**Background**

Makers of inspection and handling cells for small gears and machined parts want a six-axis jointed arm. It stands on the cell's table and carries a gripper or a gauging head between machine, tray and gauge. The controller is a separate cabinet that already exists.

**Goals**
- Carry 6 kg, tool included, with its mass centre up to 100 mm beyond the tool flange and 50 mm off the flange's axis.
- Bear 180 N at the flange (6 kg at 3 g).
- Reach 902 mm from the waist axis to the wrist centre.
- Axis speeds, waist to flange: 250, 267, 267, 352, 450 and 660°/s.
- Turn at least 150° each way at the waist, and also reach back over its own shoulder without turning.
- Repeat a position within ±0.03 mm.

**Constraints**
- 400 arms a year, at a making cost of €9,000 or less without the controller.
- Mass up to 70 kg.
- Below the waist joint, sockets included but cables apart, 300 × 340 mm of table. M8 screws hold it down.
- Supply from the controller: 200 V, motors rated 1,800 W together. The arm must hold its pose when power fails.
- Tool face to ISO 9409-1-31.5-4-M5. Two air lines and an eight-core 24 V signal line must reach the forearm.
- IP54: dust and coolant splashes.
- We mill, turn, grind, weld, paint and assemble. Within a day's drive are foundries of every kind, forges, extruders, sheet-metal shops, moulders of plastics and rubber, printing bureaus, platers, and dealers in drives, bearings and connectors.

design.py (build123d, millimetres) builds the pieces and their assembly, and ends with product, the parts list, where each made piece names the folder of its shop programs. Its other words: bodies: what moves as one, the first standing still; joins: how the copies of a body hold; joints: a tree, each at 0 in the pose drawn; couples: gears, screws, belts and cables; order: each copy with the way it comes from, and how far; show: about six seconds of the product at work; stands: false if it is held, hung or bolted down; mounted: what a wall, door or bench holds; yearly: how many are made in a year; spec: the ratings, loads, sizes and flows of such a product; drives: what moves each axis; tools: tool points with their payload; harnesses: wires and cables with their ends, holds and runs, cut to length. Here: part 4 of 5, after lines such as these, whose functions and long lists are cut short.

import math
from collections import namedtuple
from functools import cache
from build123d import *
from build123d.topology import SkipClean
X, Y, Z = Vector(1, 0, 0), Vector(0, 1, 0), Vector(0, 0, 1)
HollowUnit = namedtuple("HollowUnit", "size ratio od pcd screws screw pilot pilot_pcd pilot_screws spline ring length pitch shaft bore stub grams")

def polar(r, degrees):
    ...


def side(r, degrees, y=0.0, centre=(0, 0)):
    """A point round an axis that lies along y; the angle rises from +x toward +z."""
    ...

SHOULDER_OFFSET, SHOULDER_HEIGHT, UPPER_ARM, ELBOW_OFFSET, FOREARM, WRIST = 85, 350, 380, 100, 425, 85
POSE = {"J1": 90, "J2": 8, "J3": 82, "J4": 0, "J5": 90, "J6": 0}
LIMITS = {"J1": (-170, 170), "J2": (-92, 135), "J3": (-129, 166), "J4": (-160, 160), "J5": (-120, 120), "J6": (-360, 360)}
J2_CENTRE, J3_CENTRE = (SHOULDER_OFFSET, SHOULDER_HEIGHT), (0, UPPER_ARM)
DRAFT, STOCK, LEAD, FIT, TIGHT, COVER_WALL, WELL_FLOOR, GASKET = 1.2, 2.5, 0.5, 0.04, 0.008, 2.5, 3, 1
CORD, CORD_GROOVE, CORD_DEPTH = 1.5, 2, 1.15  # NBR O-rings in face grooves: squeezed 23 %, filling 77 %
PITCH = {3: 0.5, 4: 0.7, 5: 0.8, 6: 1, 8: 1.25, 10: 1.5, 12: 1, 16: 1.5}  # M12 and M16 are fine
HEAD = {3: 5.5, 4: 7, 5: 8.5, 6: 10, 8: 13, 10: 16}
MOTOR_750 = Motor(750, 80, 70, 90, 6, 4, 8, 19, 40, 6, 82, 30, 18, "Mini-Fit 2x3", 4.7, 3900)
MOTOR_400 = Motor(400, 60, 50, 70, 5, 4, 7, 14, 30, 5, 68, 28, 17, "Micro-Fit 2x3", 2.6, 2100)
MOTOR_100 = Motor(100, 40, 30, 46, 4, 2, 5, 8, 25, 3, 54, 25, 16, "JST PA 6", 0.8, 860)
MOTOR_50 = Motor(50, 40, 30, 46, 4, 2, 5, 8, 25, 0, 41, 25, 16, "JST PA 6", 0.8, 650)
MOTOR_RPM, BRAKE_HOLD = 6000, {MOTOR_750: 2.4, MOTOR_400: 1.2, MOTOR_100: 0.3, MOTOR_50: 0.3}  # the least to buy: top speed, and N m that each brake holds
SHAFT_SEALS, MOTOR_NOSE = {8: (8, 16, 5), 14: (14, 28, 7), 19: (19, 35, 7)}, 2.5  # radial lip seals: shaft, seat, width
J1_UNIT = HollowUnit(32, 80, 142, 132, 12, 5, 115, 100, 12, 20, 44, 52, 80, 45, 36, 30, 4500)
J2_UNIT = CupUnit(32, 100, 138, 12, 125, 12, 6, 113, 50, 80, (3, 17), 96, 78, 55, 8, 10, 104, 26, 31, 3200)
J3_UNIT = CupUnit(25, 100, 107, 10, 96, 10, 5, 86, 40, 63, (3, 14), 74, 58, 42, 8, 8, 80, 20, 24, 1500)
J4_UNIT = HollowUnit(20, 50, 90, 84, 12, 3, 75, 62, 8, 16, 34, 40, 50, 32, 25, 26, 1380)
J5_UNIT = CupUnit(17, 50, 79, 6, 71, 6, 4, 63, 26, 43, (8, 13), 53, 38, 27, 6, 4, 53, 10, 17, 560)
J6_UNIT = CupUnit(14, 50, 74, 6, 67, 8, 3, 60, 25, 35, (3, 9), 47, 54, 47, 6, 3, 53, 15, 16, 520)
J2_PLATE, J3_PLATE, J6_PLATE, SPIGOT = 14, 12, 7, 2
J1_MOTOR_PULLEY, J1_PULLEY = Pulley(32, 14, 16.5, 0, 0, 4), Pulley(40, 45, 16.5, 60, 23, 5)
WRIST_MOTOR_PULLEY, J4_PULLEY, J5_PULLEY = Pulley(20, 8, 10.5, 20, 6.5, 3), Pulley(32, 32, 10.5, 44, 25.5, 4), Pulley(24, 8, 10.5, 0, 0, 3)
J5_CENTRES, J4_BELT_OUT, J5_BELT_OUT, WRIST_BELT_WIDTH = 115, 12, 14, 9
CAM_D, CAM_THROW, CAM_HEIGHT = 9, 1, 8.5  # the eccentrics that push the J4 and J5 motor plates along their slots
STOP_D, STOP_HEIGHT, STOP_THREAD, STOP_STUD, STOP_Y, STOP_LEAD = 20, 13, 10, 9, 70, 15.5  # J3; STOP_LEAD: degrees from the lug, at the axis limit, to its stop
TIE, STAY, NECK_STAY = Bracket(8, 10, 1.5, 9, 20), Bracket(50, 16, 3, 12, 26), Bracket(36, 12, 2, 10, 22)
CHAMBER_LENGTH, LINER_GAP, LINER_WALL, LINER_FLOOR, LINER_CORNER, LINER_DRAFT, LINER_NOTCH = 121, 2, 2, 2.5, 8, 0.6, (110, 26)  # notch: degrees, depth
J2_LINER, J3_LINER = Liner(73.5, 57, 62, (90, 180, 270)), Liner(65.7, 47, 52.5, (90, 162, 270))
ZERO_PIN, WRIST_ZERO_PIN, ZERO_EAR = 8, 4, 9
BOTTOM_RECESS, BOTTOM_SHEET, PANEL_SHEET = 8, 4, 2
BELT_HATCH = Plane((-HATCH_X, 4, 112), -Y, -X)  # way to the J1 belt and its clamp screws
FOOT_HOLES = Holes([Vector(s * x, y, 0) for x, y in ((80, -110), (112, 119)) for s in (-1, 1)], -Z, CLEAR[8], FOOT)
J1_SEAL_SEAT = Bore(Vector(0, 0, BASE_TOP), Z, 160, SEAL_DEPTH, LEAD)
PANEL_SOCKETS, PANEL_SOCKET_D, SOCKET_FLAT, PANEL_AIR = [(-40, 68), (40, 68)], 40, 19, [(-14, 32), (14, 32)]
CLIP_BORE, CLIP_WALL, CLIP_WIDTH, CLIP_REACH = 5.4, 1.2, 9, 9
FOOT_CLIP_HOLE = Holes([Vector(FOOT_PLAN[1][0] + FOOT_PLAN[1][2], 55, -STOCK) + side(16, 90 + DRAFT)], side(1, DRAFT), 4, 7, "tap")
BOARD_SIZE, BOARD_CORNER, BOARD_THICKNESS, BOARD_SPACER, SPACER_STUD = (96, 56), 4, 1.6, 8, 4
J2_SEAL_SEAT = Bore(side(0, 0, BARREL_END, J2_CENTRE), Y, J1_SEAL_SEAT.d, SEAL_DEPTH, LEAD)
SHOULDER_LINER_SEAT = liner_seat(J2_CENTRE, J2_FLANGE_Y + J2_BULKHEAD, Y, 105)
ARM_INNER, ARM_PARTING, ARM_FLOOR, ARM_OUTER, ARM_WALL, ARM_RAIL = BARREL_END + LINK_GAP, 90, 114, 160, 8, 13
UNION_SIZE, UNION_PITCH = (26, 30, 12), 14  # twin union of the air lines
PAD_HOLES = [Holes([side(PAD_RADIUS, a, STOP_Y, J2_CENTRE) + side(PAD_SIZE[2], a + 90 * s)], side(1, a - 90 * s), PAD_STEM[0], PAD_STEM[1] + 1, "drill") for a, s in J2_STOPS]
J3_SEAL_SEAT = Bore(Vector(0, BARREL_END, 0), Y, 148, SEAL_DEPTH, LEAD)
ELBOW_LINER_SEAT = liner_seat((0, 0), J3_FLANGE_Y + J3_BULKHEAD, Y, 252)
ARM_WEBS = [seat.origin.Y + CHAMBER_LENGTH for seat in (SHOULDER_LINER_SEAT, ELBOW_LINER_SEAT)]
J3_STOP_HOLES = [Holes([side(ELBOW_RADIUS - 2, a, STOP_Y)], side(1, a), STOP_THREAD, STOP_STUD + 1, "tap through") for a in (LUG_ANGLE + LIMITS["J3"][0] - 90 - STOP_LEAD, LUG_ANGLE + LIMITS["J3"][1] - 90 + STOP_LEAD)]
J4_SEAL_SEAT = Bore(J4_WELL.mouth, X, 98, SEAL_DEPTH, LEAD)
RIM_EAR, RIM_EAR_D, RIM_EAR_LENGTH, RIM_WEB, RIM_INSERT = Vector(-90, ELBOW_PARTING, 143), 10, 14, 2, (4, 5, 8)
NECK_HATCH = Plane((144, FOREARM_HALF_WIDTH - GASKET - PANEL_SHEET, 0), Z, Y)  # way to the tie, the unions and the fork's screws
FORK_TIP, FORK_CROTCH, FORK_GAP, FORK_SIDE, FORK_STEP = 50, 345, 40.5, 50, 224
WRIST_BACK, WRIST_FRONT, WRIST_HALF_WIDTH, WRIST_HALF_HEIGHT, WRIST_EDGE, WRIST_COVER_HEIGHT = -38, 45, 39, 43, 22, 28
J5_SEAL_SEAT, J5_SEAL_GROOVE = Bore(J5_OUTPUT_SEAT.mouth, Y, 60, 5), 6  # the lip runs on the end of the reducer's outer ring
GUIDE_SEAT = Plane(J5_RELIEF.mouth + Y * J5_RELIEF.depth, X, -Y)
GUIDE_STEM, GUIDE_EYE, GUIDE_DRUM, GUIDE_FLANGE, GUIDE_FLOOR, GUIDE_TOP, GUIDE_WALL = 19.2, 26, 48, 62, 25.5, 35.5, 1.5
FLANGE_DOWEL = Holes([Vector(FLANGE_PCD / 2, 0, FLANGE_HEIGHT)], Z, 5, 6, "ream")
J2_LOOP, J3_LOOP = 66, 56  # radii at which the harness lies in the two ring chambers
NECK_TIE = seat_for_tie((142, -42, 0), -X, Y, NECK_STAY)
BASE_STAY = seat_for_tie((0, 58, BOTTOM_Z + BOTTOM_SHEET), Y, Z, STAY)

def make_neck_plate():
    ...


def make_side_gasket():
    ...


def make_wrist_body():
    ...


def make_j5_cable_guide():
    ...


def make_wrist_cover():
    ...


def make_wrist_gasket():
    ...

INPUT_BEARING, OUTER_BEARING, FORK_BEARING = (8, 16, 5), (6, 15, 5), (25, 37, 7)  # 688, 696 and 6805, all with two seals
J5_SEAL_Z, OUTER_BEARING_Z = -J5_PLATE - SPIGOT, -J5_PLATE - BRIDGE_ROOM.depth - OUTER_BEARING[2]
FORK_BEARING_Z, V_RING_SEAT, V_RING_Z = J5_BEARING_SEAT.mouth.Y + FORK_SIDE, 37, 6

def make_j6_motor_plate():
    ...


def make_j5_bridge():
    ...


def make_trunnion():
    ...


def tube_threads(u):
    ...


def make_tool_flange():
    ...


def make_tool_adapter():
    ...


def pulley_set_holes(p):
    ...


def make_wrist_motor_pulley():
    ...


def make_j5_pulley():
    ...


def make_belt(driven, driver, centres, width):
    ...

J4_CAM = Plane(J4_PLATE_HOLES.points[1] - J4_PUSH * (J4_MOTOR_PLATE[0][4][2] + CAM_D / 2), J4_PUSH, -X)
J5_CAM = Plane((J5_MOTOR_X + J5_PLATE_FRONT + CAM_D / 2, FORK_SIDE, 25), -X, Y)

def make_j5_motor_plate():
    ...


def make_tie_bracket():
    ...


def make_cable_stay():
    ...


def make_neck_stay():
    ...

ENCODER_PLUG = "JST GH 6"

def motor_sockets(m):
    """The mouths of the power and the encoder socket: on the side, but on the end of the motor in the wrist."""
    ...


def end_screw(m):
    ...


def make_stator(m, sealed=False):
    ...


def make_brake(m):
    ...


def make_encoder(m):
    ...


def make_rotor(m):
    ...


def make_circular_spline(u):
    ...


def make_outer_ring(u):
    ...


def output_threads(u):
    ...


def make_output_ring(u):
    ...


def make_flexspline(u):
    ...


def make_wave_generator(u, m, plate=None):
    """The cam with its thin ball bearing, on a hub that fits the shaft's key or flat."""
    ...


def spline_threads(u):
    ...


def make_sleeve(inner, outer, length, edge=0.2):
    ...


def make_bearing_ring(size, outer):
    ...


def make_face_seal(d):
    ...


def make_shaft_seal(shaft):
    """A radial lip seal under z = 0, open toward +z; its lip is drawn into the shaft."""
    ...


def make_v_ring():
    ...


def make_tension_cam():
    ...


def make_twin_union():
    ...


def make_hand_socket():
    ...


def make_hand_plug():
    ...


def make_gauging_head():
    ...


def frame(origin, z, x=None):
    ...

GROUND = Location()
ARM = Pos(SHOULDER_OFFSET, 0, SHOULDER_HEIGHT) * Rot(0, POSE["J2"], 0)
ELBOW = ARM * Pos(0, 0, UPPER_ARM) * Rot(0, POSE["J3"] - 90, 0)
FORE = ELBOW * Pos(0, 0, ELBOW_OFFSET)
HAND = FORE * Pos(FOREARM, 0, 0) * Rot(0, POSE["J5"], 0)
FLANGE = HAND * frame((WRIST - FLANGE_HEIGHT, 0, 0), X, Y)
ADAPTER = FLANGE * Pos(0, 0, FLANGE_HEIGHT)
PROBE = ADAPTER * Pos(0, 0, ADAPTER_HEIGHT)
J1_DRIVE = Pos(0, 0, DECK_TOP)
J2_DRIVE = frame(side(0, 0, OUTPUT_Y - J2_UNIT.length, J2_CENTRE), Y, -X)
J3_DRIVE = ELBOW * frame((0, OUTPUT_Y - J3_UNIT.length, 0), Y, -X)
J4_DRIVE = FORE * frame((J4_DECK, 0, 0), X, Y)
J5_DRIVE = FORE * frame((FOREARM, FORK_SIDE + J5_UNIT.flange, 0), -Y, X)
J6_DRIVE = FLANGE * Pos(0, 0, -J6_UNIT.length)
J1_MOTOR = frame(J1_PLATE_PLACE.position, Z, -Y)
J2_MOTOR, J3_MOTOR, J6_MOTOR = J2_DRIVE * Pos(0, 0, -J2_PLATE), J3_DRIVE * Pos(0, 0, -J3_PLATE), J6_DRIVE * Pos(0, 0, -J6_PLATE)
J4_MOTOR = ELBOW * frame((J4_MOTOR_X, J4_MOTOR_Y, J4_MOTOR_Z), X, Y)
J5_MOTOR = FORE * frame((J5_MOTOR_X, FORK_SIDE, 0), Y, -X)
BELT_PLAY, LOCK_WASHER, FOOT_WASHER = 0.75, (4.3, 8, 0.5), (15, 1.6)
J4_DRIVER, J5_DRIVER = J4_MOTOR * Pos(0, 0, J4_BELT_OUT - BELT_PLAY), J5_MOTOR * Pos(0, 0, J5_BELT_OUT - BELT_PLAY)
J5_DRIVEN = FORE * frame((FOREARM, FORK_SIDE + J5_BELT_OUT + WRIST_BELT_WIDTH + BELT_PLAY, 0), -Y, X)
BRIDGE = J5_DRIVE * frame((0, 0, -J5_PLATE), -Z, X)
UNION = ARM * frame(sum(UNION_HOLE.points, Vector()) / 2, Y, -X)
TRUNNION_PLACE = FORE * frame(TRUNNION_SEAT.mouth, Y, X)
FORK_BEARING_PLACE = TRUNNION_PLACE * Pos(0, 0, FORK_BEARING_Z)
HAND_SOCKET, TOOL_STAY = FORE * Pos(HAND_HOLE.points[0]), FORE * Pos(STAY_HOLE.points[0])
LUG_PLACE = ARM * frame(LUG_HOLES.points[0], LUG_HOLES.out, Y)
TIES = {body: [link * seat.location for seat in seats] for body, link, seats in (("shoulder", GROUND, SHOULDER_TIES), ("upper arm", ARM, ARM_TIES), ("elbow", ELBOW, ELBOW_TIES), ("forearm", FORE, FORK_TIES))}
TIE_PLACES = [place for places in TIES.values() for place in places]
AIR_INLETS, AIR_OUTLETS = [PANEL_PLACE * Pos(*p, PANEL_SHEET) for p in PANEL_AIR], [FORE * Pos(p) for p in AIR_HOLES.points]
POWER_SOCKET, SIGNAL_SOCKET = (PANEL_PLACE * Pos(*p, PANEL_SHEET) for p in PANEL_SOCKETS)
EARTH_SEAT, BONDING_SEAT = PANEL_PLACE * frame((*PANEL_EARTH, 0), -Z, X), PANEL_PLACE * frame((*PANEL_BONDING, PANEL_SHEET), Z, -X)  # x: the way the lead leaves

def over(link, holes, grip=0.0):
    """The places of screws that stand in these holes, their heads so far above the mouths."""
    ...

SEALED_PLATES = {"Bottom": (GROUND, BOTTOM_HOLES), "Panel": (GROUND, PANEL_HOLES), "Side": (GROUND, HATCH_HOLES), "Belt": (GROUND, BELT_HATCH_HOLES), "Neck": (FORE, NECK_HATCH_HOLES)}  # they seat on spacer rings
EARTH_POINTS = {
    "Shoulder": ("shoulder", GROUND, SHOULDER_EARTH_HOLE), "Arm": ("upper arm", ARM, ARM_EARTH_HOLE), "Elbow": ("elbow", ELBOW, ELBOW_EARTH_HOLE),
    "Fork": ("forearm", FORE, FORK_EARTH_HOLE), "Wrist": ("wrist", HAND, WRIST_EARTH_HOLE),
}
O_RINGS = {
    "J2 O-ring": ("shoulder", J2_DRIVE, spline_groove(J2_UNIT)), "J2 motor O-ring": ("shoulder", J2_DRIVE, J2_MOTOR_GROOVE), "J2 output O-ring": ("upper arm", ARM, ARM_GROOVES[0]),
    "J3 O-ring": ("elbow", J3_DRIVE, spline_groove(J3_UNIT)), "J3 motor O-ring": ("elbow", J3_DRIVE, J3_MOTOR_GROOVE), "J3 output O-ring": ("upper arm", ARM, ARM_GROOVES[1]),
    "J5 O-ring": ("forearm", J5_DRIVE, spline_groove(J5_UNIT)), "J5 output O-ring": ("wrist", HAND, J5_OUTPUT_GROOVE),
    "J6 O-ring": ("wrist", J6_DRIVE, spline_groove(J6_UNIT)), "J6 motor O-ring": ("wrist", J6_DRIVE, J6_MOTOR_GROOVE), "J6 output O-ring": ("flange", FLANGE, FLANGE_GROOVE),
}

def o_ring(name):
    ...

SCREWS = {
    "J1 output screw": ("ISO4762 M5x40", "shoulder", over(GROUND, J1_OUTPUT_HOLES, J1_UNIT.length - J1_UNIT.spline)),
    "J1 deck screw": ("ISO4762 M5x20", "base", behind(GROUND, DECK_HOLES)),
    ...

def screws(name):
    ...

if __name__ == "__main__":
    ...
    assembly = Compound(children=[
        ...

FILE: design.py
        J5_DRIVE * Pos(0, 0, J5_SEAL_Z + SHAFT_SEALS[8][2]) * make_shaft_seal(8),  # J5 input seal-1
        J5_DRIVE * Pos(0, 0, SPIGOT) * make_bearing_ring(INPUT_BEARING, False),  # Input bearing inner ring-1
        J5_DRIVE * Pos(0, 0, SPIGOT) * make_bearing_ring(INPUT_BEARING, True),  # Input bearing outer ring-1
        J5_DRIVE * Pos(0, 0, OUTER_BEARING_Z) * make_bearing_ring(OUTER_BEARING, False),  # Bridge bearing inner ring-1
        J5_DRIVE * Pos(0, 0, OUTER_BEARING_Z) * make_bearing_ring(OUTER_BEARING, True),  # Bridge bearing outer ring-1
        BRIDGE * make_j5_bridge(),  # J5 bridge-1
        ELBOW * J4_CAM.location * make_tension_cam(),  # Tension cam-1
        FORE * J5_CAM.location * make_tension_cam(),  # Tension cam-2
        J5_MOTOR * make_stator(MOTOR_100),  # J5 stator-1
        J5_MOTOR * make_rotor(MOTOR_100),  # J5 rotor-1
        J5_MOTOR * make_brake(MOTOR_100),  # J5 brake-1
        J5_MOTOR * make_encoder(MOTOR_100),  # J5 encoder-1
        J5_MOTOR * make_j5_motor_plate(),  # J5 motor plate-1
        J5_DRIVER * make_wrist_motor_pulley(),  # Wrist motor pulley-2
        J5_DRIVEN * make_j5_pulley(),  # J5 pulley-1
        FORE * frame((FOREARM, FORK_SIDE + J5_BELT_OUT, 0), Y, -X) * make_belt(J5_PULLEY, WRIST_MOTOR_PULLEY, J5_CENTRES, WRIST_BELT_WIDTH),  # J5 belt-1
        TRUNNION_PLACE * make_trunnion(),  # Trunnion-1
        TRUNNION_PLACE * Pos(0, 0, V_RING_Z) * make_v_ring(),  # Trunnion seal-1
        HAND * frame(J5_SEAL_SEAT.mouth, Y) * Pos(0, 0, -J5_SEAL_SEAT.depth) * make_face_seal(J5_SEAL_SEAT.d),  # J5 seal-1
        FORK_BEARING_PLACE * make_bearing_ring(FORK_BEARING, False),  # Fork bearing inner ring-1
        FORK_BEARING_PLACE * make_bearing_ring(FORK_BEARING, True),  # Fork bearing outer ring-1
        HAND * make_wrist_body(),  # Wrist body-1
        HAND * GUIDE_SEAT.location * make_j5_cable_guide(),  # J5 cable guide-1
        HAND * frame((WRIST_BACK, 0, 0), -X, Y) * make_wrist_gasket(),  # Wrist gasket-1
        HAND * frame((WRIST_BACK - GASKET, 0, 0), -X, Y) * make_wrist_cover(),  # Wrist cover-1
        J6_DRIVE * make_circular_spline(J6_UNIT),  # J6 circular spline-1
        J6_DRIVE * make_outer_ring(J6_UNIT),  # J6 bearing outer ring-1
        J6_DRIVE * make_output_ring(J6_UNIT),  # J6 bearing inner ring-1
        J6_DRIVE * make_flexspline(J6_UNIT),  # J6 flexspline-1
        J6_DRIVE * make_wave_generator(J6_UNIT, MOTOR_50, J6_PLATE),  # J6 wave generator-1
        o_ring("J6 O-ring"),  # J6 O-ring-1
        o_ring("J6 motor O-ring"),  # J6 motor O-ring-1
        o_ring("J6 output O-ring"),  # J6 output O-ring-1
        J6_DRIVE * make_j6_motor_plate(),  # J6 motor plate-1
        J6_MOTOR * make_stator(MOTOR_50, True),  # J6 stator-1
        J6_MOTOR * Pos(0, 0, MOTOR_NOSE) * make_shaft_seal(MOTOR_50.shaft),  # J6 shaft seal-1
        J6_MOTOR * make_rotor(MOTOR_50),  # J6 rotor-1
        J6_MOTOR * make_brake(MOTOR_50),  # J6 brake-1
        J6_MOTOR * make_encoder(MOTOR_50),  # J6 encoder-1
        FLANGE * make_tool_flange(),  # Tool flange-1
        over(FLANGE, FLANGE_DOWEL, -5)[0] * make_sleeve(0, 5, 10, 0.5),  # Dowel-2
        ADAPTER * make_tool_adapter(),  # Tool adapter-1
        PROBE * make_gauging_head(),  # Gauging head-1
        FORE * NECK_HATCH.location * make_side_gasket(),  # Side gasket-2
        FORE * NECK_HATCH.location * Pos(0, 0, GASKET) * make_neck_plate(),  # Neck plate-1
        BELT_HATCH.location * make_side_gasket(),  # Side gasket-3
        *[place * make_sleeve(4.3, HEAD[4], GASKET) for place in over(*SEALED_PLATES["Bottom"])],  # Bottom spacer
        *[place * make_sleeve(4.3, HEAD[4], GASKET) for place in over(*SEALED_PLATES["Panel"])],  # Panel spacer
        *[place * make_sleeve(4.3, HEAD[4], GASKET) for place in over(*SEALED_PLATES["Side"])],  # Side spacer
        *[place * make_sleeve(4.3, HEAD[4], GASKET) for place in over(*SEALED_PLATES["Belt"])],  # Belt spacer
        *[place * make_sleeve(4.3, HEAD[4], GASKET) for place in over(*SEALED_PLATES["Neck"])],  # Neck spacer
        HAND_SOCKET * make_hand_socket(),  # Hand socket-1
        HAND_SOCKET * make_hand_plug(),  # Hand plug-1
        TOOL_STAY * make_cable_stay(),  # Cable stay-2
        FORE * NECK_TIE.location * make_neck_stay(),  # Neck stay-1
        UNION * make_twin_union(),  # Twin union-1
        *[place * make_tie_bracket() for place in TIE_PLACES],  # Tie bracket
        *screws("J1 output screw"),  # J1 output screw
        *screws("J1 deck screw"),  # J1 deck screw
        *screws("J1 motor screw"),  # J1 motor screw
        *screws("J1 tension screw"),  # J1 tension screw
        *screws("J1 jack screw"),  # J1 jack screw
        *screws("J1 driver set screw"),  # J1 driver set screw
        *screws("J1 driven set screw"),  # J1 driven set screw
        *screws("J2 flange screw"),  # J2 flange screw
        *screws("J2 reducer screw"),  # J2 reducer screw
        *screws("J2 motor screw"),  # J2 motor screw
        *screws("J2 shaft screw"),  # J2 shaft screw
        *screws("J2 output screw"),  # J2 output screw
        *screws("J3 flange screw"),  # J3 flange screw
        *screws("J3 reducer screw"),  # J3 reducer screw
        *screws("J3 motor screw"),  # J3 motor screw
        *screws("J3 shaft screw"),  # J3 shaft screw
        *screws("J3 output screw"),  # J3 output screw
        *screws("J4 output screw"),  # J4 output screw
        *screws("J4 deck screw"),  # J4 deck screw
        *screws("J4 motor screw"),  # J4 motor screw
        *screws("J4 tension screw"),  # J4 tension screw
        *screws("J4 cam screw"),  # J4 cam screw
        *screws("J4 driver set screw"),  # J4 driver set screw
        *screws("J4 driven set screw"),  # J4 driven set screw
        *screws("Neck screw"),  # Neck screw
        *screws("J5 flange screw"),  # J5 flange screw
        *screws("J5 output screw"),  # J5 output screw
        *screws("J5 motor screw"),  # J5 motor screw
        *screws("J5 tension screw"),  # J5 tension screw
        *screws("J5 cam screw"),  # J5 cam screw
        *screws("J5 bridge screw"),  # J5 bridge screw
        *screws("J5 driver set screw"),  # J5 driver set screw
        *screws("J5 driven set screw"),  # J5 driven set screw
        *screws("Trunnion screw"),  # Trunnion screw
        *screws("Guide screw"),  # Guide screw
        *screws("Glide screw"),  # Glide screw
        *screws("J6 flange screw"),  # J6 flange screw
        *screws("J6 motor screw"),  # J6 motor screw
        *screws("J6 shaft screw"),  # J6 shaft screw
        *screws("J6 output screw"),  # J6 output screw
        *screws("J5 shaft screw"),  # J5 shaft screw
        *screws("J1 tube screw"),  # J1 tube screw
        *screws("J4 tube screw"),  # J4 tube screw
        *screws("Adapter screw"),  # Adapter screw
        *screws("J3 lug screw"),  # J3 lug screw
        *screws("Shoulder liner screw"),  # Shoulder liner screw
        *screws("Arm liner screw"),  # Arm liner screw
        *screws("Elbow liner screw"),  # Elbow liner screw
        *screws("Shoulder tie screw"),  # Shoulder tie screw
        *screws("Arm tie screw"),  # Arm tie screw
        *screws("Elbow tie screw"),  # Elbow tie screw
        *screws("Fork tie screw"),  # Fork tie screw
        *screws("Base stay screw"),  # Base stay screw
        *screws("Neck stay screw"),  # Neck stay screw
        *screws("Union screw"),  # Union screw
        *screws("Tool stay screw"),  # Tool stay screw
        *screws("Bottom plate screw"),  # Bottom plate screw
        *screws("Panel screw"),  # Panel screw
        *screws("Clip screw"),  # Clip screw
        *screws("Side plate screw"),  # Side plate screw
        *screws("Belt plate screw"),  # Belt plate screw
        *screws("Neck plate screw"),  # Neck plate screw
        *screws("Arm earth screw"),  # Arm earth screw
        *screws("Shoulder earth screw"),  # Shoulder earth screw
        *screws("Elbow earth screw"),  # Elbow earth screw
        *screws("Fork earth screw"),  # Fork earth screw
        *screws("Wrist earth screw"),  # Wrist earth screw
        *screws("Board screw"),  # Board screw
        *screws("Inspection plug"),  # Inspection plug
        *screws("Eye hole plug"),  # Eye hole plug
        *screws("Transport hole plug"),  # Transport hole plug
        *screws("Blanking screw"),  # Blanking screw
        *screws("Fitting hole plug"),  # Fitting hole plug
        *screws("Shoulder cover screw"),  # Shoulder cover screw
        *screws("Rear cover screw"),  # Rear cover screw
        *screws("Arm cover screw"),  # Arm cover screw
        *screws("Elbow cover screw"),  # Elbow cover screw
        *screws("Elbow rim screw"),  # Elbow rim screw
        *screws("Cable cover screw"),  # Cable cover screw
        *screws("Belt cover screw"),  # Belt cover screw
        *screws("Wrist cover screw"),  # Wrist cover screw
    ])


# ================================================================ pieces and bodies
def copies(*names):
    """Copy names: all of a set of screws, the first of any other piece, or the one that is named."""
    return [copy for name in names for copy in ([name] if name[-1].isdigit() or name[0] == "@" else [f"{name}-{k + 1}" for k in range(len(SCREWS[name][2]) if name in SCREWS else 1)])]


def spacers(plate):
    return [f"{plate} spacer-{k + 1}" for k in range(len(SEALED_PLATES[plate][1].points))]


def washers(link):
    return [copy.replace("screw", "washer") for copy in copies(f"{link} earth screw")]


def point(link, *p):
    return [round(v, 3) for v in (link * Pos(*p)).position]


def way(link, v):
    return [round(c, 6) for c in (link * Pos(v)).position - link.position]


def made(material, finish, *names):
    return {name: {"folder": name.lower().replace(" ", "_"), "material": material, "finish": finish} for name in names}


def thread(d, pitch, z0, z1, male=True):
    return {"male": male, "d": d, "pitch": pitch, "from": [0, 0, z0], "to": [0, 0, z1]}


def tapped(h):
    return [{"male": False, "d": h.d, "pitch": PITCH[h.d], "from": list(p), "to": list(p - h.out * h.depth)} for p in h.points]


def bought(name, material, finish, grams, *threads):
    return {"bought": name, "material": material, "finish": finish, "grams": round(grams, 1), "threads": list(threads)}


# joint: motor, its place, reducer, its place, carrying body, body on the output, rated and peak N m (the less of what motor and reducer give), degrees a second
AXES = {
    "J1": (MOTOR_400, J1_MOTOR, J1_UNIT, J1_DRIVE, "base", "shoulder", 95, 300, 250),
    "J2": (MOTOR_750, J2_MOTOR, J2_UNIT, J2_DRIVE, "shoulder", "upper arm", 178, 400, 267),
    "J3": (MOTOR_400, J3_MOTOR, J3_UNIT, J3_DRIVE, "elbow", "upper arm", 87, 170, 267),
    "J4": (MOTOR_100, J4_MOTOR, J4_UNIT, J4_DRIVE, "elbow", "forearm", 19, 56, 352),
    "J5": (MOTOR_100, J5_MOTOR, J5_UNIT, J5_DRIVE, "forearm", "wrist", 14, 23, 450),
    "J6": (MOTOR_50, J6_MOTOR, J6_UNIT, J6_DRIVE, "wrist", "flange", 4.8, 12, 660),
}
BELTS = {"J1": ("340-5M-15", "J1 motor pulley-1"), "J4": ("230-5M-9", "Wrist motor pulley-1"), "J5": ("340-5M-9", "Wrist motor pulley-2")}
PULLEYS = {"J1 motor pulley": (J1_MOTOR_PULLEY, 95), "J1 pulley": (J1_PULLEY, 125), "Wrist motor pulley": (WRIST_MOTOR_PULLEY, 25), "J4 pulley": (J4_PULLEY, 82), "J5 pulley": (J5_PULLEY, 30)}  # and grams
CREAM = "#dddcc8"
pieces = {
    **made("aluminium A356", CREAM + " paint", "Base", "Shoulder", "Upper arm", "Elbow", "Neck", "Fork", "Wrist body"),
    **made("PC-ABS V0", CREAM + " plastic", "Shoulder cover", "Shoulder rear cover", "Upper arm cover", "Elbow cover", "Fork cable cover", "Fork belt cover", "Wrist cover"),
    **made("aluminium 6061-T6", "aluminium", "J5 bridge", "Cover pillar", "Tool adapter"),
    **made("steel C45", "blackened steel", "J2 motor plate", "J3 motor plate", "J6 motor plate", "J5 input shaft", "Trunnion", "Stop lug", "Motor pillar", "J5 bearing plate"),
    **made("steel C45", "nickel", "Tool flange"),
    **made("mild steel S235", "zinc steel", "Bottom plate", "J1 motor plate", "J4 motor plate", "J5 motor plate"),
    **made("steel DC01", "zinc steel", "Connector panel", "Tie bracket", "Neck stay", "Battery tray"),
    **made("steel DC01", "#8a8b78 paint", "Side plate"),
    **made("structural steel S355", "black paint", "Cable stay"),
    **{name: {"folder": "neck_plate", "material": "steel DC01", "finish": CREAM + " paint"} for name in ("Neck plate", "Belt plate")},
    **made("acetal (POM)", "white plastic", "J1 cable tube", "J4 cable tube", "J2 liner", "J3 liner", "Glide sheet"),
    **made("PA12", "white plastic", "J5 cable guide"),
    **made("foam", "light grey rubber", "Bottom gasket", "Panel gasket", "Side gasket", "Shoulder gasket", "Rear gasket", "Arm gasket", "Fork cable gasket", "Fork belt gasket", "Wrist gasket"),  # closed-cell nitrile sponge
    **made("FR4", "green plastic", "Battery board"),
    **{name: {"bought": standard, "finish": "zinc steel" if name.lower().endswith("earth screw") else "blackened steel"} for name, (standard, _, _) in SCREWS.items()},
    **{f"Input bearing {which} ring": {"bought": "BEARING 688"} for which in ("inner", "outer")},
    **{f"Bridge bearing {which} ring": {"bought": "BEARING 696"} for which in ("inner", "outer")},
    **{f"Fork bearing {which} ring": {"bought": "BEARING 6805"} for which in ("inner", "outer")},
    **{f"{j} seal": bought(f"NBR face lip seal {seat.d} mm", "rubber NBR", "black rubber", seat.d / 25) for j, seat in (("J1", J1_SEAL_SEAT), ("J2", J2_SEAL_SEAT), ("J3", J3_SEAL_SEAT), ("J4", J4_SEAL_SEAT), ("J5", J5_SEAL_SEAT))},
    "Trunnion seal": bought(f"NBR V-ring seal {V_RING_SEAT} mm", "rubber NBR", "black rubber", 1.5),
    "J5 input seal": bought("NBR radial shaft seal 8 x 16 x 5", "rubber NBR", "black rubber", 1),
    **{name: {"bought": f"ORING {g.bore}x{CORD}"} for name, (_, _, g) in O_RINGS.items()},
    **{name: bought(f"timing pulley HTD 5M, {p.teeth} teeth, one flange, bore {p.bore} H7", "aluminium", "aluminium", grams, *(t for h in pulley_set_holes(p) for t in tapped(h))) for name, (p, grams) in PULLEYS.items()},
    "J5 key": bought("parallel key DIN 6885 A 2x2x10", "steel", "steel", 0.3),
    "Tension cam": bought(f"eccentric spacer with hexagon, {CAM_D} x {CAM_HEIGHT}, for M4", "stainless steel", "steel", 3.3),
    **{f"{j} belt": bought(f"HTD timing belt {size}", "rubber CR", "black rubber", 14) for j, (size, _) in BELTS.items()},
    "Dowel": {"bought": "ISO2338 5x10"},
    "Lug dowel": {"bought": "ISO2338 8x20"},
    "Rim insert": {"bought": f"INSERT M{RIM_INSERT[0]}x{RIM_INSERT[2]}"},
    **{name: bought("toothed lock washer DIN 6797 A 4.3", "spring steel", "zinc steel", 0.2) for name in ("Earth washer", "Bonding washer", *(f"{link} earth washer" for link in EARTH_POINTS))},
    "Foot bolt": bought("installation cap screw M8 with captive washer, 35 long", "steel", "zinc steel", 15),
    "Tray stud": {"bought": "STUD M4x10", "finish": "#8a8b78 paint"},
    **{f"{name} stud": {"bought": "STUD M4x10", "finish": "zinc steel"} for name in ("Earth", "Bonding", "Clip")},
    **{f"{name} nut": {"bought": "ISO4032 M4"} for name in ("Tray", "Earth", "Bonding", "Clip")},
    "Cable clip": bought("P-clip for a 5.5 mm cable, for M4", "PA6", "black plastic", 0.5),
    "Board standoff": bought(f"hexagon pillar M3, {BOARD_SPACER} long, male and female", "brass", "nickel", 1.6, thread(3, 0.5, 0, -SPACER_STUD), thread(3, 0.5, BOARD_SPACER, 2, False)),
    **{f"{plate} spacer": bought("spacer washer 4.3 x 7 x 1", "stainless steel", "steel", 0.2) for plate in SEALED_PLATES},
    "Elbow gasket": bought("self-adhesive closed-cell foam strip, 1.5 thick", "foam", "light grey rubber", 0.8),
    "Stop bolt": bought(f"urethane-covered stop bolt M{STOP_THREAD}", "steel", "black plastic", 22, thread(STOP_THREAD, PITCH[STOP_THREAD], 0, -STOP_STUD)),
    "Stop pad": bought("push-in urethane bumper 20 x 11 x 8, 95 Shore A", "TPU", "black rubber", 2.3),
    "J1 stop pin": bought("hardened dowel pin ISO 8734 16 m6 x 45", "steel", "steel", 71),
    "J1 stop sleeve": bought("urethane bush 16 x 24 x 10, 95 Shore A", "TPU", "black rubber", 3),
    **{f"{j} zero plug": bought(f"push-in blanking plug {d} mm", "rubber NBR", "black rubber", d / 12) for j, d in (("J1", ZERO_PIN), ("J5", WRIST_ZERO_PIN))},
    "Twin union": bought("twin push-in union for 6 mm hose", "PBT-GF30", "black plastic", 13),
    "Air union": bought("push-in bulkhead union M12x1", "brass", "black plastic", 14, thread(12, 1, 0, -13)),  # the two on the forearm step down from 6 to 4 mm hose
    "Union nut": bought("lock nut M12x1", "brass", "nickel", 4, thread(12, 1, 4, 0, False)),
    "Power socket": bought("sealed M40 jam-nut socket, 37 poles, 250 V 10 A", "zinc", "nickel", 110, thread(PANEL_SOCKET_D, 1.5, -PANEL_SHEET, 22)),
    "Signal socket": bought("sealed M40 jam-nut socket, 41 poles, keyed B, 60 V 3 A", "zinc", "nickel", 110, thread(PANEL_SOCKET_D, 1.5, -PANEL_SHEET, 22)),
    "Socket nut": bought("lock nut M40x1.5", "brass", "nickel", 16, thread(PANEL_SOCKET_D, 1.5, 5, 0, False)),
    "Hand socket": bought("M16 panel socket, 8 poles, 24 V", "brass", "black plastic", 20, thread(16, 1.5, 0, -10), thread(14, 1, 3, 12)),
    "Hand plug": bought("M16 cable plug, 8 poles, 24 V", "PA6", "black plastic", 18, thread(14, 1, 3, 12, False)),
    "Gauging head": bought("gauging head, 24 V 2 W, with two air ports", "steel", "dark grey paint", 115, thread(10, 1.5, 0, -10)),
}
bodies = {
    "base": [],
    "shoulder": copies("Shoulder", "Shoulder gasket", "Rear gasket", "Shoulder cover", "Shoulder rear cover", "J1 cable tube", "J2 motor plate", "J2 seal", "Stop pad-1", "Stop pad-2", "J1 zero plug", "J2 liner-1"),
    "upper arm": copies("Upper arm", "Arm gasket", "Upper arm cover", "Stop lug", "Lug dowel", "Twin union", "J2 liner-2", "J3 liner-2"),
    "elbow": copies("Elbow", "Elbow cover", "Elbow gasket", "Rim insert", "Cover pillar-1", "Cover pillar-2", "J3 motor plate", "J4 motor plate", "J3 seal", "J4 seal", "J4 belt", "Stop bolt-1", "Stop bolt-2", "Tension cam-1", "J3 liner-1"),
    "forearm": copies("Neck", "Fork", "Dowel-1", "J4 cable tube", "Neck plate", "Side gasket-2", *spacers("Neck"), "Glide sheet", "Fork cable gasket", "Fork belt gasket", "Fork cable cover", "Fork belt cover", "J5 bearing plate", "J5 motor plate", "J5 belt", "Input bearing outer ring", "Bridge bearing outer ring", "J5 bridge", "J5 input seal", "Tension cam-2", "Neck stay", "J5 zero plug", "Trunnion seal", "Trunnion", "Fork bearing inner ring", "Air union-3", "Air union-4", "Hand socket", "Hand plug", "Cable stay-2"),
    "wrist": copies("Wrist body", "Wrist gasket", "Wrist cover", "J6 motor plate", "Fork bearing outer ring", "J5 seal", "J5 cable guide"),
    "flange": copies("Tool flange", "Dowel-2", "Tool adapter", "Gauging head"),
    **{f"{j} rotor": copies(f"{j} rotor") for j in AXES},
    **{f"{j} input": copies(f"{j} pulley") for j in BELTS},
}
bodies["J5 input"] += copies("J5 input shaft", "J5 key", "Input bearing inner ring", "Bridge bearing inner ring")
for name, (body, _, _) in EARTH_POINTS.items():
    bodies[body] += washers(name)
for name, (body, _, _) in O_RINGS.items():
    bodies[body] += copies(name)
for name, (_, body, _) in SCREWS.items():
    bodies[body] += copies(name)
for k, body in enumerate(body for body, places in TIES.items() for _ in places):
    bodies[body].append(f"Tie bracket-{k + 1}")

LINKS = ["base", "shoulder", "upper arm", "elbow", "forearm", "wrist", "flange"]
joints = [
    {"name": j, "type": "hinge", "on": on, "moves": moves, "at": point(AXES[j][3], 0, 0, 0.7 * AXES[j][2].length), "axis": way(AXES[j][1], Z), "range": [end - POSE[j] for end in LIMITS[j]]}
    for j, on, moves in zip(AXES, LINKS, LINKS[1:])
]
couples, drives = [], []
for j, (motor, motor_place, unit, unit_place, carrier, output, rated, peak, speed) in AXES.items():
    hollow, flat, wave = isinstance(unit, HollowUnit), unit.size < 20, f"{j} input" if j in BELTS else f"{j} rotor"
    servo = f"AC servo motor 200 V {motor.watts} W {MOTOR_RPM} rpm with {'oil seal, ' * (j not in BELTS)}24 V brake of {BRAKE_HOLD[motor]} N m and absolute encoder, {j}"
    reducer = f"{'hollow ' * hollow}strain wave reducer size {unit.size}, {unit.ratio}:1, with crossed roller bearing"
    for part, body, piece in (
        ("stator", carrier, bought(servo, "steel", "dark grey paint", 0.5 * motor.grams)),
        ("brake", carrier, bought(servo, "steel", "steel", 0.24 * motor.grams)),
        ("encoder", carrier, bought(servo, "PBT-GF30", "black plastic", 0.06 * motor.grams)),
        ("circular spline", carrier, bought(reducer, "steel", "blackened steel", (0.24 if hollow else 0.35) * unit.grams, *(tapped(spline_threads(unit)) if hollow else []))),
        ("bearing outer ring", output if hollow else carrier, bought(reducer, "steel", "blackened steel", (0.27 if hollow else 0.11 if flat else 0.16) * unit.grams)),
        ("bearing inner ring", carrier if hollow else output, bought(reducer, "steel", "steel", (0.13 if hollow else 0.3 - 0.07 * flat) * unit.grams, *([] if hollow else tapped(output_threads(unit))))),
        ("flexspline", output, bought(reducer, "steel", "steel", (0.19 if hollow else 0.035) * unit.grams, *(tapped(tube_threads(unit)) if hollow else []))),
        ("wave generator", wave, bought(reducer, "steel", "steel", (0.09 if flat else 0.16) * unit.grams)),
    ):
        pieces[f"{j} {part}"] = piece
        bodies[body].append(f"{j} {part}-1")
    pieces[f"{j} rotor"] = bought(servo, "steel", "steel", 0.2 * motor.grams, thread(end_screw(motor), PITCH[end_screw(motor)], motor.reach, motor.reach - 12, False))
    if j not in BELTS:
        pieces[f"{j} shaft seal"] = bought(servo, "rubber NBR", "black rubber", motor.shaft / 5)
        bodies[carrier].append(f"{j} shaft seal-1")
    joints.append({"name": f"{j} rotor", "type": "hinge", "on": carrier, "moves": f"{j} rotor", "at": point(motor_place, 0, 0, -5), "axis": way(motor_place, Z)})
    # The J3 reducer rides on the link that it moves, so its input turns the other way round.
    couples.append({"follows": wave, "drive": j, "ratio": unit.ratio if j == "J3" else -unit.ratio, "between": copies(f"{j} wave generator", f"{j} flexspline"), "unit": True})
    if j in BELTS:
        bodies[f"{j} rotor"].append(BELTS[j][1])
        joints.append({"name": wave, "type": "hinge", "on": carrier, "moves": wave, "at": point(unit_place, 0, 0, 2), "axis": way(motor_place, Z)})
        couples.append({"follows": f"{j} rotor", "drive": wave, "between": [BELTS[j][1], f"{j} pulley-1"], "belt": f"{j} belt-1"})
    drives.append({"joint": j, "by": copies(f"{j} stator", f"{j} rotor"), "rated": rated, "peak": peak, "speed": speed, "brake": True})


# ================================================================ order of assembly
def put(names, side_from=None, travel=80):
    step = {"put": copies(*([names] if isinstance(names, str) else names))}
    return [step if side_from is None else {**step, "from": list(side_from), "travel": travel}]

def drive_in(*names):
    """Steps for sets of screws, each along its own axis."""
    steps = []
    for name in names:
        standard, _, places = SCREWS[name]
        ways = [way(place, Z) for place in places]
        for along in sorted(set(map(tuple, ways))):
            steps += put([copy for copy, w in zip(copies(name), ways) if tuple(w) == along], along, 250)
    return steps


def group(name, *steps):
    return [{"group": name, "steps": [step for some in steps for step in some]}]


def servo_of(j):
    return [f"{j} {part}" for part in ("stator", "rotor", "brake", "encoder", "shaft seal") if f"{j} {part}" in pieces]


def reducer_of(j):
    return [f"{j} {part}" for part in ("circular spline", "bearing outer ring", "bearing inner ring", "flexspline", "wave generator")]


def belt_drive(j, *more):
    out = Vector(way(AXES[j][1], Z))
    return group(f"{j} drive", put(servo_of(j)), put(f"{j} motor plate", out), drive_in(f"{j} motor screw"), put(BELTS[j][1], out), drive_in(f"{j} driver set screw"), *more)


def hollow_gear(j):
    out = Vector(way(AXES[j][3], Z))
    return group(f"{j} gear", put(reducer_of(j)), put(f"{j} cable tube", out, 120), drive_in(f"{j} tube screw"))


def ring_in(name):
    """An O-ring is laid in its groove with grease, which holds it there."""
    _, place, g = O_RINGS[name]
    return put(name, way(place, g.out))


def coaxial_drive(j):
    out = Vector(way(AXES[j][1], Z))
    return group(
        f"{j} drive", put(f"{j} motor plate"), ring_in(f"{j} motor O-ring"), put(servo_of(j), -out), drive_in(f"{j} motor screw"),
        put(f"{j} O-ring", out), put(reducer_of(j), out), drive_in(f"{j} shaft screw"),
    )


def tie_brackets(*numbers):
    return [step for k in numbers for step in put(f"Tie bracket-{k}", way(TIE_PLACES[k - 1], Z), 160)]


def earthing(name):
    _, link, holes = EARTH_POINTS[name]
    return put(washers(name), way(link, holes.out), 160) + drive_in(f"{name} earth screw")


def loop_on(j):
    """The endless belt of J4 or J5 is looped over both pulleys while the cover is off and the motor plate slack."""
    return [{"put": [f"{j} belt-1"], "in_place": "wound"}]


FOOT_BOLTS = [f"Foot bolt-{k + 1}" for k in range(len(FOOT_HOLES.points))]
STEPS = [
    hollow_gear("J1"), hollow_gear("J4"),
    group("elbow cover", put("Elbow cover"), put("Rim insert", Y), put("Elbow gasket", (X + Y).normalized(), 200)),
    belt_drive("J1", put("J1 belt", Z)),  # the belt stands on the motor pulley's flange, and goes up with the motor over the J1 pulley's open end
    coaxial_drive("J2"), coaxial_drive("J3"), belt_drive("J4"), belt_drive("J5"), coaxial_drive("J6"),
    group(
        "waist", put("Shoulder"), tie_brackets(1, 2), drive_in("Shoulder tie screw"), earthing("Shoulder"),
        put("Stop pad-1", PAD_HOLES[0].out, 30), put("Stop pad-2", PAD_HOLES[1].out, 30), put("J2 seal", Y), put("J2 liner-1", Y), drive_in("Shoulder liner screw"),
        put("@J1 gear", -Z, 150), drive_in("J1 output screw"), put("J1 pulley", -Z), drive_in("J1 driven set screw"),
    ),
    group(
        "arm", put("Upper arm"), tie_brackets(3, 4), put("Twin union", Y), earthing("Arm"), drive_in("Arm tie screw", "Union screw", "Transport hole plug"),
        put("Lug dowel", way(LUG_PLACE, Z)), put("Stop lug", way(LUG_PLACE, Z)), drive_in("J3 lug screw"),
        put("J2 liner-2", -Y, 120), put("J3 liner-2", -Y, 120), drive_in("Arm liner screw"), ring_in("J2 output O-ring"), ring_in("J3 output O-ring"),
    ),
    group(
        "J5 gear", put("J5 bearing plate"), put(["Input bearing inner ring", "Input bearing outer ring"], -Y), put("J5 input shaft", -Y), put("J5 input seal", Y),
        put("J5 key", X), put("J5 pulley", Y), drive_in("J5 driven set screw"), put(["Bridge bearing inner ring", "Bridge bearing outer ring"], Y),
        put("J5 O-ring", -Y), put(reducer_of("J5"), -Y), drive_in("J5 shaft screw"),
    ),
    group("wrist", put("Wrist body"), put("J5 seal", Y), ring_in("J5 output O-ring"), earthing("Wrist")),
    group("flange", put("Tool flange"), put("Dowel-2", -Z), ring_in("J6 output O-ring")),
    group("trunnion", put("Trunnion"), put("Trunnion seal", Y)),
    group(
        "forearm", put("Fork"), put("Dowel-1", -X), put("Neck", -X), drive_in("Neck screw"), put(["Air union-3", "Air union-4", "Hand socket"], Z),
        put("Neck stay", Y, 120), drive_in("Neck stay screw"), put("@J4 gear", -X, 130), drive_in("J4 output screw"), put("J4 pulley", -X), drive_in("J4 driven set screw"),
        put("@wrist", X, 120), put("@J5 gear", Y), drive_in("J5 flange screw", "J5 output screw"),
        put(["Fork bearing inner ring", "Fork bearing outer ring"], -Y), put("@trunnion", -Y), drive_in("Trunnion screw"), put("J5 cable guide", -Y), drive_in("Guide screw"),
        put("@J6 drive", -Z, 130), drive_in("J6 flange screw"), put("@flange", -Z), drive_in("J6 output screw"),
        put("@J5 drive", Y, 140), drive_in("J5 tension screw"), loop_on("J5"), put("J5 bridge", Y), put("Tension cam-2", Y), drive_in("J5 bridge screw", "J5 cam screw"),
        earthing("Fork"), tie_brackets(7), drive_in("Fork tie screw"),
    ),
    group(
        "elbow", put("Elbow"), tie_brackets(5, 6), drive_in("Elbow tie screw", "Fitting hole plug", "Eye hole plug", "Blanking screw"), earthing("Elbow"),
        put("Stop bolt-1", J3_STOP_HOLES[0].out, 140), put("Stop bolt-2", J3_STOP_HOLES[1].out, 140),
        put("J3 seal", Y), put("J3 liner-1", Y), drive_in("Elbow liner screw"), put("@J3 drive", -Y, 160), drive_in("J3 reducer screw", "J3 flange screw"), put("J4 seal", X), put("@forearm", X, 120), drive_in("J4 deck screw"),
        put("@J4 drive", -X, 220), drive_in("J4 tension screw"), loop_on("J4"), put("Tension cam-1", -X, 200), drive_in("J4 cam screw"), put(["Cover pillar-1", "Cover pillar-2"], -Y, 180),
    ),
    group(
        "panel", put("Connector panel"), put("Earth stud", Y), put(["Bonding stud", "Clip stud"], -Y), put(["Power socket", "Signal socket"], -Y),
        put(["Socket nut-1", "Socket nut-2", "Air union-1", "Air union-2"], Y), put(["Union nut-1", "Union nut-2", "Earth washer"], -Y), put("Earth nut", -Y),
    ),
    group("bottom", put("Bottom plate"), put("Cable stay-1", Z), drive_in("Base stay screw")),
    group(
        "battery", put("Side plate"), put(["Tray stud-1", "Tray stud-2"], X), put("Battery tray", -X), put(["Tray nut-1", "Tray nut-2"], -X, 120),
        put([f"Board standoff-{k}" for k in (1, 2, 3, 4)], Z), put("Battery board", Z), drive_in("Board screw"),
    ),
    put("Base"), put(FOOT_BOLTS, Z, 250), drive_in("Inspection plug"),
    put("J1 stop pin", Z), put("J1 stop sleeve", Z), put("J1 seal", Z), put("@waist", Z, 140), drive_in("J1 deck screw"),
    put(["Motor pillar-1", "Motor pillar-2"], -Z, 200), put("@J1 drive", -Z, 200), drive_in("J1 tension screw", "J1 jack screw"),
    put("Bottom gasket", -Z), put(spacers("Bottom"), -Z), put("@bottom", -Z), drive_in("Bottom plate screw"),
    put("@J2 drive", -Y, 220), drive_in("J2 reducer screw", "J2 flange screw"),
    put("@arm", Y, 120), drive_in("J2 output screw"), put("@elbow", -Y, 120), drive_in("J3 output screw"), put("J1 zero plug", Z, 15), put("J5 zero plug", -Y),
    put("Panel gasket", Y), put(spacers("Panel"), Y), put("@panel", Y), drive_in("Panel screw"),
    put("Side gasket-1", X), put(spacers("Side"), X), put("@battery", X, 130), drive_in("Side plate screw"),
    put("Side gasket-3", -X), put(spacers("Belt"), -X), put("Belt plate", -X), drive_in("Belt plate screw"),
    put("Shoulder gasket", -Y, 120), put("Shoulder cover", -Y, 120), drive_in("Shoulder cover screw"), put("Rear gasket", -X), put("Shoulder rear cover", -X), drive_in("Rear cover screw"),
    put("Arm gasket", Y), put("Upper arm cover", Y), drive_in("Arm cover screw"), put("@elbow cover", -Y, 180), drive_in("Elbow cover screw", "Elbow rim screw"),
    put("Side gasket-2", Y), put(spacers("Neck"), Y), put("Neck plate", Y), drive_in("Neck plate screw"),
    put("Glide sheet", -Y), drive_in("Glide screw"), put("Fork cable gasket", -Y), put("Fork cable cover", -Y), drive_in("Cable cover screw"), put("Fork belt gasket", Y), put("Fork belt cover", Y), drive_in("Belt cover screw"),
    put("Wrist gasket", Z), put("Wrist cover", Z), drive_in("Wrist cover screw"),
    put("Tool adapter", -Z), drive_in("Adapter screw"), put("Gauging head", -Z),
    put("Cable stay-2", Z), drive_in("Tool stay screw"), put("Hand plug", Z),
    put("Bonding washer", Y), put("Bonding nut", Y), put("Cable clip-1", Y), put("Clip nut", Y), put("Cable clip-2", FOOT_CLIP_HOLE.out), drive_in("Clip screw"),
]


# ================================================================ wiring
# The controller (200 V, 2 kVA) stands in its own cabinet and feeds the two sockets at the back of the base:
#   motors    six servo amplifiers, 200 V three-phase: J1 and J3 2.6 A, J2 4.7 A, J4 to J6 0.8 A, three times that at peak; power socket, U V W PE each
#   brakes    six brake outputs, 24 V 0.3 A each, which hold when dead; power socket, two wires each
#   encoders  5 V 0.08 A each and an RS-485 pair to each amplifier; signal socket, one screened cable of two twisted pairs each, with a pin for the screen at every plug
#   backup    3.6 V 0.25 mA from the battery board, one wire to each encoder; it returns by the encoder's 0 V core, whose cup in the signal socket has a wire of its own
#             to the cells' minus, so the loop is closed with the machine cable off; a sense wire goes to the controller
#   hand      24 V 0.5 A, four inputs and two valve outputs of the controller's hand interface; signal socket to hand socket
#   air       two 6 mm lines at 5 bar, from the panel to the top of the forearm
#   earth     an AWG16 wire (0.05 ohm in all) from a stud inside the panel to a screw on each link, through no plug; each motor has its own earth lead as well;
#             the installer's bonding lead has a stud of its own outside
# Breaker and fuses of the mains are in the cabinet; the cells have theirs on the battery board.
# The stop buttons on cabinet and pendant open two contactors before the amplifiers and drop the brake outputs.
# Three harnesses part at plugs under the upper arm's and the fork's covers. The lower and the upper one are tied in their ring chambers while these are open,
# and their tails are led through the arm's windows as each joint is closed. Cables and hoses are torsion grades, greased, and tied with each joint at mid-travel.
def mouth(copy, by, place, z=0.0, out=Z, **more):
    return {"on": copy, "by": by, "at": point(place, 0, 0, z), "out": way(place, out), "row": way(place, X), **more}


def tie(copy, place, bracket, bundle):
    return {"tie": copy, "at": point(place, bracket.reach, 0, bracket.height + bundle / 2), "along": way(place, X)}


def tied(*via):
    return {"via": list(via), "cover": "ties"}


def cups(copy, place, pitch, rings):
    """The solder cups at the back of a round socket: so many on each ring, from the centre out."""
    spots = [polar(pitch * k, 360 * i / count) for k, count in enumerate(rings) for i in range(count)]
    return mouth(copy, "solder", place, -10, -Z, pins={str(k + 1): point(place, *p, -10) for k, p in enumerate(spots)})


def led(link, *points):
    return [point(link, *p) for p in points]


def rolling_loop(link, centre, r, start, turn, end, y0, y1):
    """A U that lies on a cylinder round a joint: out from one tie, across, and back to the other."""
    sense, half = math.copysign(1, turn - start), (y1 - y0) / 2
    bend = [side(r, turn + sense * math.degrees(abs(half) * s / r), y0 + half * (1 - c), centre) for c, s in (polar(1, a) for a in range(0, 181, 45))]
    return led(link, *(side(r, start + (turn - start) * k / 4, y0, centre) for k in (1, 2, 3)), *bend, *(side(r, turn + (end - turn) * k / 4, y1, centre) for k in (1, 2, 3)))


def earth_ring(name, out, k=0):
    _, link, holes = EARTH_POINTS[name]
    return {"on": f"{name} earth screw-{k + 1}", "by": "ring M4", "at": point(link, *(holes.points[k] + holes.out * LOCK_WASHER[2])), "out": way(link, out), "row": way(link, holes.out)}


def stud_ring(copy, seat):
    return {"on": copy, "by": "ring M4", "at": point(seat, 0, 0, LOCK_WASHER[2]), "out": way(seat, X), "row": way(seat, Z)}


def clipped(copy, seat):
    return {"by": copy, "at": point(seat, CLIP_REACH, 0, CLIP_BORE / 2 + CLIP_WALL), "along": way(seat, Y), "after": copy}


def earth_wires(*rings):
    return [["PE", f"{a}.1", f"{b}.1", EARTH_WIRE] for a, b in zip(rings, rings[1:])]


def motor_ends(*axes, **more):
    ends = {}
    for j in axes:
        motor, place = AXES[j][:2]
        power_mouth, encoder_mouth = (place * s.location for s in motor_sockets(motor))
        ends[f"{j} motor"] = mouth(f"{j} {'encoder' if motor is MOTOR_50 else 'stator'}-1", motor.plug, power_mouth, **more)
        ends[f"{j} encoder"] = mouth(f"{j} encoder-1", ENCODER_PLUG, encoder_mouth, **more)
    return ends


def pin(end, j, k):
    """Pin k of an axis at an end; a shared plug takes its axes in turn."""
    first, count = SHARED_PLUGS.get(end, (j, 0))
    return str((int(j[1]) - int(first[1])) * count + k)


def motor_wires(j, a, b):
    motor = AXES[j][0]
    gauge = {750: 20, 400: 22}.get(motor.watts, 26)
    leads = [(f"{j} U", gauge, "red", motor.amps), (f"{j} V", gauge, "white", motor.amps), (f"{j} W", gauge, "black", motor.amps), ("PE", gauge, "green-yellow", 0), (f"{j} BRAKE+", 26, "yellow", 0.3), (f"{j} BRAKE-", 26, "blue", 0.3)]
    return [[net, f"{a}.{pin(a, j, k + 1)}", f"{b}.{pin(b, j, k + 1)}", f"AWG{awg} {colour} PTFE flex", amps] for k, (net, awg, colour, amps) in enumerate(leads)]


def backup_wire(j, a, b):
    start = f"battery.{j[1]}" if a == "signal" else f"{a}.{pin(a, j, 6)}"
    return ["VBAT", start, f"{b}.{pin(b, j, 6)}", "AWG28 orange PTFE flex", 0.01]


def encoder_cable(j, a, b):
    cores = [("+5V", "red", 0.08), ("GND", "black", 0.08), (f"{j} DATA+", "white", 0.01), (f"{j} DATA-", "blue", 0.01), ("SCREEN", "grey", 0)]
    return {"kind": "2x2x0.05 screened torsion robot cable with drain wire", "d": 2.6, "from": a, "to": b, "cores": [[net, pin(a, j, k + 1), pin(b, j, k + 1), colour, amps] for k, (net, colour, amps) in enumerate(cores)]}


def hand_cable(a, b):
    first = lambda end: int(pin(end, "J7", 1)) if end in SHARED_PLUGS else 1  # after the six axes
    return {"kind": "8x0.08 torsion robot cable", "d": 3.4, "from": a, "to": b, "cores": [[net, str(first(a) + k), str(first(b) + k), colour, amps] for k, (net, colour, amps) in enumerate(HAND_CORES)]}


def hose(a, b):
    return {"kind": "soft torsion PU hose 6x4", "d": 6, "from": a, "to": b}


def servo_leads(inlet, own, outlet, passed, wires=(), cables=()):
    """The wires and cables of a harness: from its power and signal plugs to its own axes, and on to the next pair of plugs for the others."""
    goals = {**{j: (f"{j} motor", f"{j} encoder") for j in own}, **{j: outlet for j in passed}}
    return {
        "wires": [*(w for j, (power, signal) in goals.items() for w in (*motor_wires(j, inlet[0], power), backup_wire(j, inlet[1], signal))), *wires],
        "cables": [*(encoder_cable(j, inlet[1], signal) for j, (_, signal) in goals.items()), *cables],
    }


def inline(plugs, out, mate, **more):
    return {name: mouth(copy, by, place, 0, out, mates=f"{mate}.{name}", **more) for name, (copy, by, place) in plugs.items()}


def union_ends(sense, after):
    return {f"union {k + 1}": mouth("Twin union-1", "fitting", UNION * Pos(s * UNION_PITCH / 2, sense * UNION_SIZE[1] / 2), UNION_SIZE[2] / 2, Y * sense, after=after) for k, s in enumerate((-1, 1))}


def ties(*numbers, **more):
    return {f"tie {k}": {**tie(f"Tie bracket-{k}", TIE_PLACES[k - 1], TIE, BUNDLES[k - 1]), **more} for k in numbers}


def braided(*via):
    return {"via": list(via), "cover": "braid"}


BUNDLES = [20, 15, 15, 15, 15, 15, 6]  # across the harness at each tie bracket
LOOP_OFF = BUNDLES[1] / 2 + LINER_WALL  # the rolling loops lie against their liners, greased and unsleeved, so that each cable and hose bends by itself
J5_LOOP, J5_LOOP_Y = (GUIDE_DRUM + BUNDLES[6]) / 2, GUIDE_SEAT.origin.Y - (GUIDE_FLOOR + GUIDE_TOP - GUIDE_WALL) / 2  # where the harness lies on the drum
EARTH_WIRE = "AWG16 green-yellow PTFE flex"
HAND_CORES = [("HAND 24V", "red", 0.5), ("HAND 0V", "blue", 0.5), *((f"HAND IN{k + 1}", colour, 0.01) for k, colour in enumerate(("white", "brown", "green", "yellow"))), ("VALVE 1", "grey", 0.05), ("VALVE 2", "pink", 0.05)]
SHARED_PLUGS = {"power": ("J1", 6), "signal": ("J1", 5), "arm power": ("J3", 6), "arm signal": ("J3", 6)}  # first axis, pins to an axis
ARM_PLUGS = {name: ("Upper arm-1", by, ARM * Pos(-14, ARM_FLOOR + y, UPPER_ARM / 2)) for name, by, y in (("arm power", "Micro-Fit 2x12", 7), ("arm signal", "DF11 2x16", 20))}
WRIST_PLUGS = {name: ("Fork-1", by, FORE * frame((251, -37, z), (4, -3, 0), Z)) for name, by, z in (("wrist power", "Micro-Fit 2x3", -18), ("wrist signal", "DF11 2x3", 18))}
J2_CLOSED, J3_CLOSED = "J2 output screw-8", "J3 output screw-8"
ON_J1, ON_J4 = [[0, 0, z] for z in (115, 170, 225)], led(FORE, (-40, 0, 0), (20, 0, 0), (85, 0, 0))

lower_harness = {
    "name": "Lower", "after": "J2 flange screw-4",
    "ends": {
        "power": cups("Power socket-1", POWER_SOCKET, 4.5, (1, 6, 12, 18)),
        "signal": cups("Signal socket-1", SIGNAL_SOCKET, 4.5, (1, 7, 13, 20)),
        "earth": stud_ring("Earth stud-1", EARTH_SEAT),
        "battery": {"board": "Battery board-1", "ref": "J1"},
        "shoulder earth": earth_ring("Shoulder", side(1, 60)),
        "arm earth": {**earth_ring("Arm", side(1, 50)), "after": J2_CLOSED},
        **{f"air {k + 1}": mouth(f"Air union-{k + 1}", "fitting", place, -13, -Z) for k, place in enumerate(AIR_INLETS)},
        **motor_ends("J1", "J2"), **inline(ARM_PLUGS, -Z, "Upper", after=J3_CLOSED), **union_ends(-1, J2_CLOSED),
    },
    **servo_leads(
        ("power", "signal"), ("J1", "J2"), tuple(ARM_PLUGS), ("J3", "J4", "J5", "J6"),
        [
            ["PE", "power.37", "earth.1", EARTH_WIRE], *earth_wires("earth", "shoulder earth", "arm earth"),
            *(["GND", f"signal.{pin('signal', j, 2)}", f"battery.{7 + n}", "AWG28 black PTFE", 0.01] for n, j in enumerate(AXES)),
            ["SENSE", "signal.39", "battery.13", "AWG28 violet PTFE", 0.01],
        ],
        [hand_cable("signal", "arm signal"), hose("air 1", "union 1"), hose("air 2", "union 2")],
    ),
    "holds": {
        "base": tie("Cable stay-1", BASE_STAY.location, STAY, 20), **ties(1, 2), **ties(3, after=J2_CLOSED),
        "J2 tape": {"by": "tape", "on": "J2 stator-1", "at": point(J2_MOTOR, 42.5, 0, -30), "along": way(J2_MOTOR, Z)},
    },
    "runs": [
        ["power", 140, [42, 112, 84], [16, 90, 84], "base"], ["signal", 140, [-30, 112, 84], [-8, 92, 86], "base"],
        ["air 1", 135, [20, 104, 24], [12, 88, 42], "base"], ["air 2", 135, [-20, 104, 24], [-12, 88, 42], "base"],
        ["earth", 150, [36, 135, 32], [48, 104, 48], [22, 88, 62], "base"],
        braided("battery", 220, [22, 44, 92], [52, 46, 108], [62, 80, 100], [28, 92, 76], "base"),  # long enough to draw the tray out
        ["base", 120, [-15, 10, 62], [-42, -10, 64], "J1 motor"], ["base", 135, [-14, 14, 45], [-40, -8, 22], "J1 encoder"],
        ["base", 630, [-4, 25, 58], [-14, -20, 34], [0, -62, 22], [38, -62, 22], [48, -28, 32], [24, -5, 60], *ON_J1, "tie 1"],  # one coil under the axis shares the twist
        ["tie 1", 105, [-2, -2, 340], [8, -18, 351], [30, -22, 351], "J2 tape"], ["J2 tape", 60, [22, -58, 350], "J2 motor"], ["J2 tape", 115, [32, -70, 366], [18, -112, 358], "J2 encoder"],
        ["tie 1", 100, [-6, 14, 350], [-24, 32, 354], "shoulder earth"],
        tied("tie 1", 205, [3, 18, 352], [20, 42, 382], *led(GROUND, *(side(J2_LOOP, a, 48, J2_CENTRE) for a in (130, 105, 80))), "tie 2"),
        ["tie 2", 455, *rolling_loop(GROUND, J2_CENTRE, J2_LINER.radius - LOOP_OFF, 60, -66, 40, SHOULDER_LINER_SEAT.origin.Y + LOOP_OFF, ARM_WEBS[0] - LOOP_OFF), "tie 3"],
        ["tie 3", 120, "arm power"], ["tie 3", 125, "arm signal"], ["tie 3", 110, "union 1"], ["tie 3", 110, "union 2"], ["tie 3", 85, *led(ARM, (2, 122, 118), (-10, 119, 126)), "arm earth"],
    ],
}
upper_harness = {
    "name": "Upper", "after": "Cover pillar-2",
    "ends": {
        "hand": mouth("Hand socket-1", "JST GH 8", HAND_SOCKET, -10, -Z),
        "arm earth": {**earth_ring("Arm", side(1, -50), 1), "after": J3_CLOSED},
        "elbow earth": earth_ring("Elbow", -Z),
        "fork earth": earth_ring("Fork", -X),
        **{f"air {k + 3}": mouth(f"Air union-{k + 3}", "fitting", place, -13, -Z) for k, place in enumerate(AIR_OUTLETS)},
        **motor_ends("J3", "J4", "J5"), **inline(ARM_PLUGS, Z, "Lower", after=J3_CLOSED), **inline(WRIST_PLUGS, -Z, "Wrist"), **union_ends(1, J3_CLOSED),
    },
    **servo_leads(
        tuple(ARM_PLUGS), ("J3", "J4", "J5"), tuple(WRIST_PLUGS), ("J6",), earth_wires("arm earth", "elbow earth", "fork earth"),
        [hand_cable("arm signal", "hand"), hose("union 1", "air 3"), hose("union 2", "air 4")],
    ),
    "holds": {
        **ties(4, after=J3_CLOSED), **ties(5, 6),
        "neck": tie("Neck stay-1", FORE * NECK_TIE.location, NECK_STAY, 13),
        "fork": {"at": point(FORE, 205, 0, -3), "along": way(FORE, X)},
        "J3 tape": {"by": "tape", "on": "J3 stator-1", "at": point(J3_MOTOR, 32.5, 0, -22), "along": way(J3_MOTOR, Z)},
    },
    "runs": [
        ["arm power", 125, "tie 4"], ["arm signal", 130, "tie 4"], ["union 1", 115, "tie 4"], ["union 2", 115, "tie 4"], ["arm earth", 85, *led(ARM, (-10, 119, 256), (2, 122, 264)), "tie 4"],
        ["tie 4", 475, *rolling_loop(ELBOW, (0, 0), J3_LINER.radius - LOOP_OFF, 295, 440, 275, ARM_WEBS[1] - LOOP_OFF, ELBOW_LINER_SEAT.origin.Y + LOOP_OFF), "tie 5"],
        tied("tie 5", 95, *led(ELBOW, (-38, 42, -50)), "tie 6"),
        ["tie 6", 480, *led(ELBOW, (-104, 20, 10), (-124, -8, 56), (-138, -16, 98), (-112, -12, 124), (-76, -3, 110)), *ON_J4, "neck"], ["neck", 65, "fork"],
        ["tie 6", 150, *led(ELBOW, (-94, 24, 4), (-78, 10, 16), (-60, -4, 6)), "J3 tape"],
        ["J3 tape", 45, *led(ELBOW, (-48, -38, 0)), "J3 motor"], ["J3 tape", 105, *led(ELBOW, (-40, -52, 14), (-55, -85, 8)), "J3 encoder"],
        ["tie 6", 150, *led(ELBOW, (-98, 32, 20), (-84, 26, 62), (-56, 17, 64)), "J4 motor"], ["tie 6", 115, *led(ELBOW, (-98, 36, 20), (-90, 30, 52)), "J4 encoder"],
        ["tie 6", 100, *led(ELBOW, (-108, 44, 22)), "elbow earth"],
        ["neck", 61, *led(FORE, (166, -8, 8)), "air 3"], ["neck", 62, *led(FORE, (166, 8, 8)), "air 4"],
        ["fork", 64, *led(FORE, (232, 0, 10)), "hand"], ["fork", 80, "J5 motor"], ["fork", 90, "J5 encoder"],
        ["fork", 60, "wrist power"], ["fork", 64, "wrist signal"], ["fork", 150, *led(FORE, (245, -14, 0), (275, -42, 4), (296, -51, 8)), "fork earth"],
    ],
}
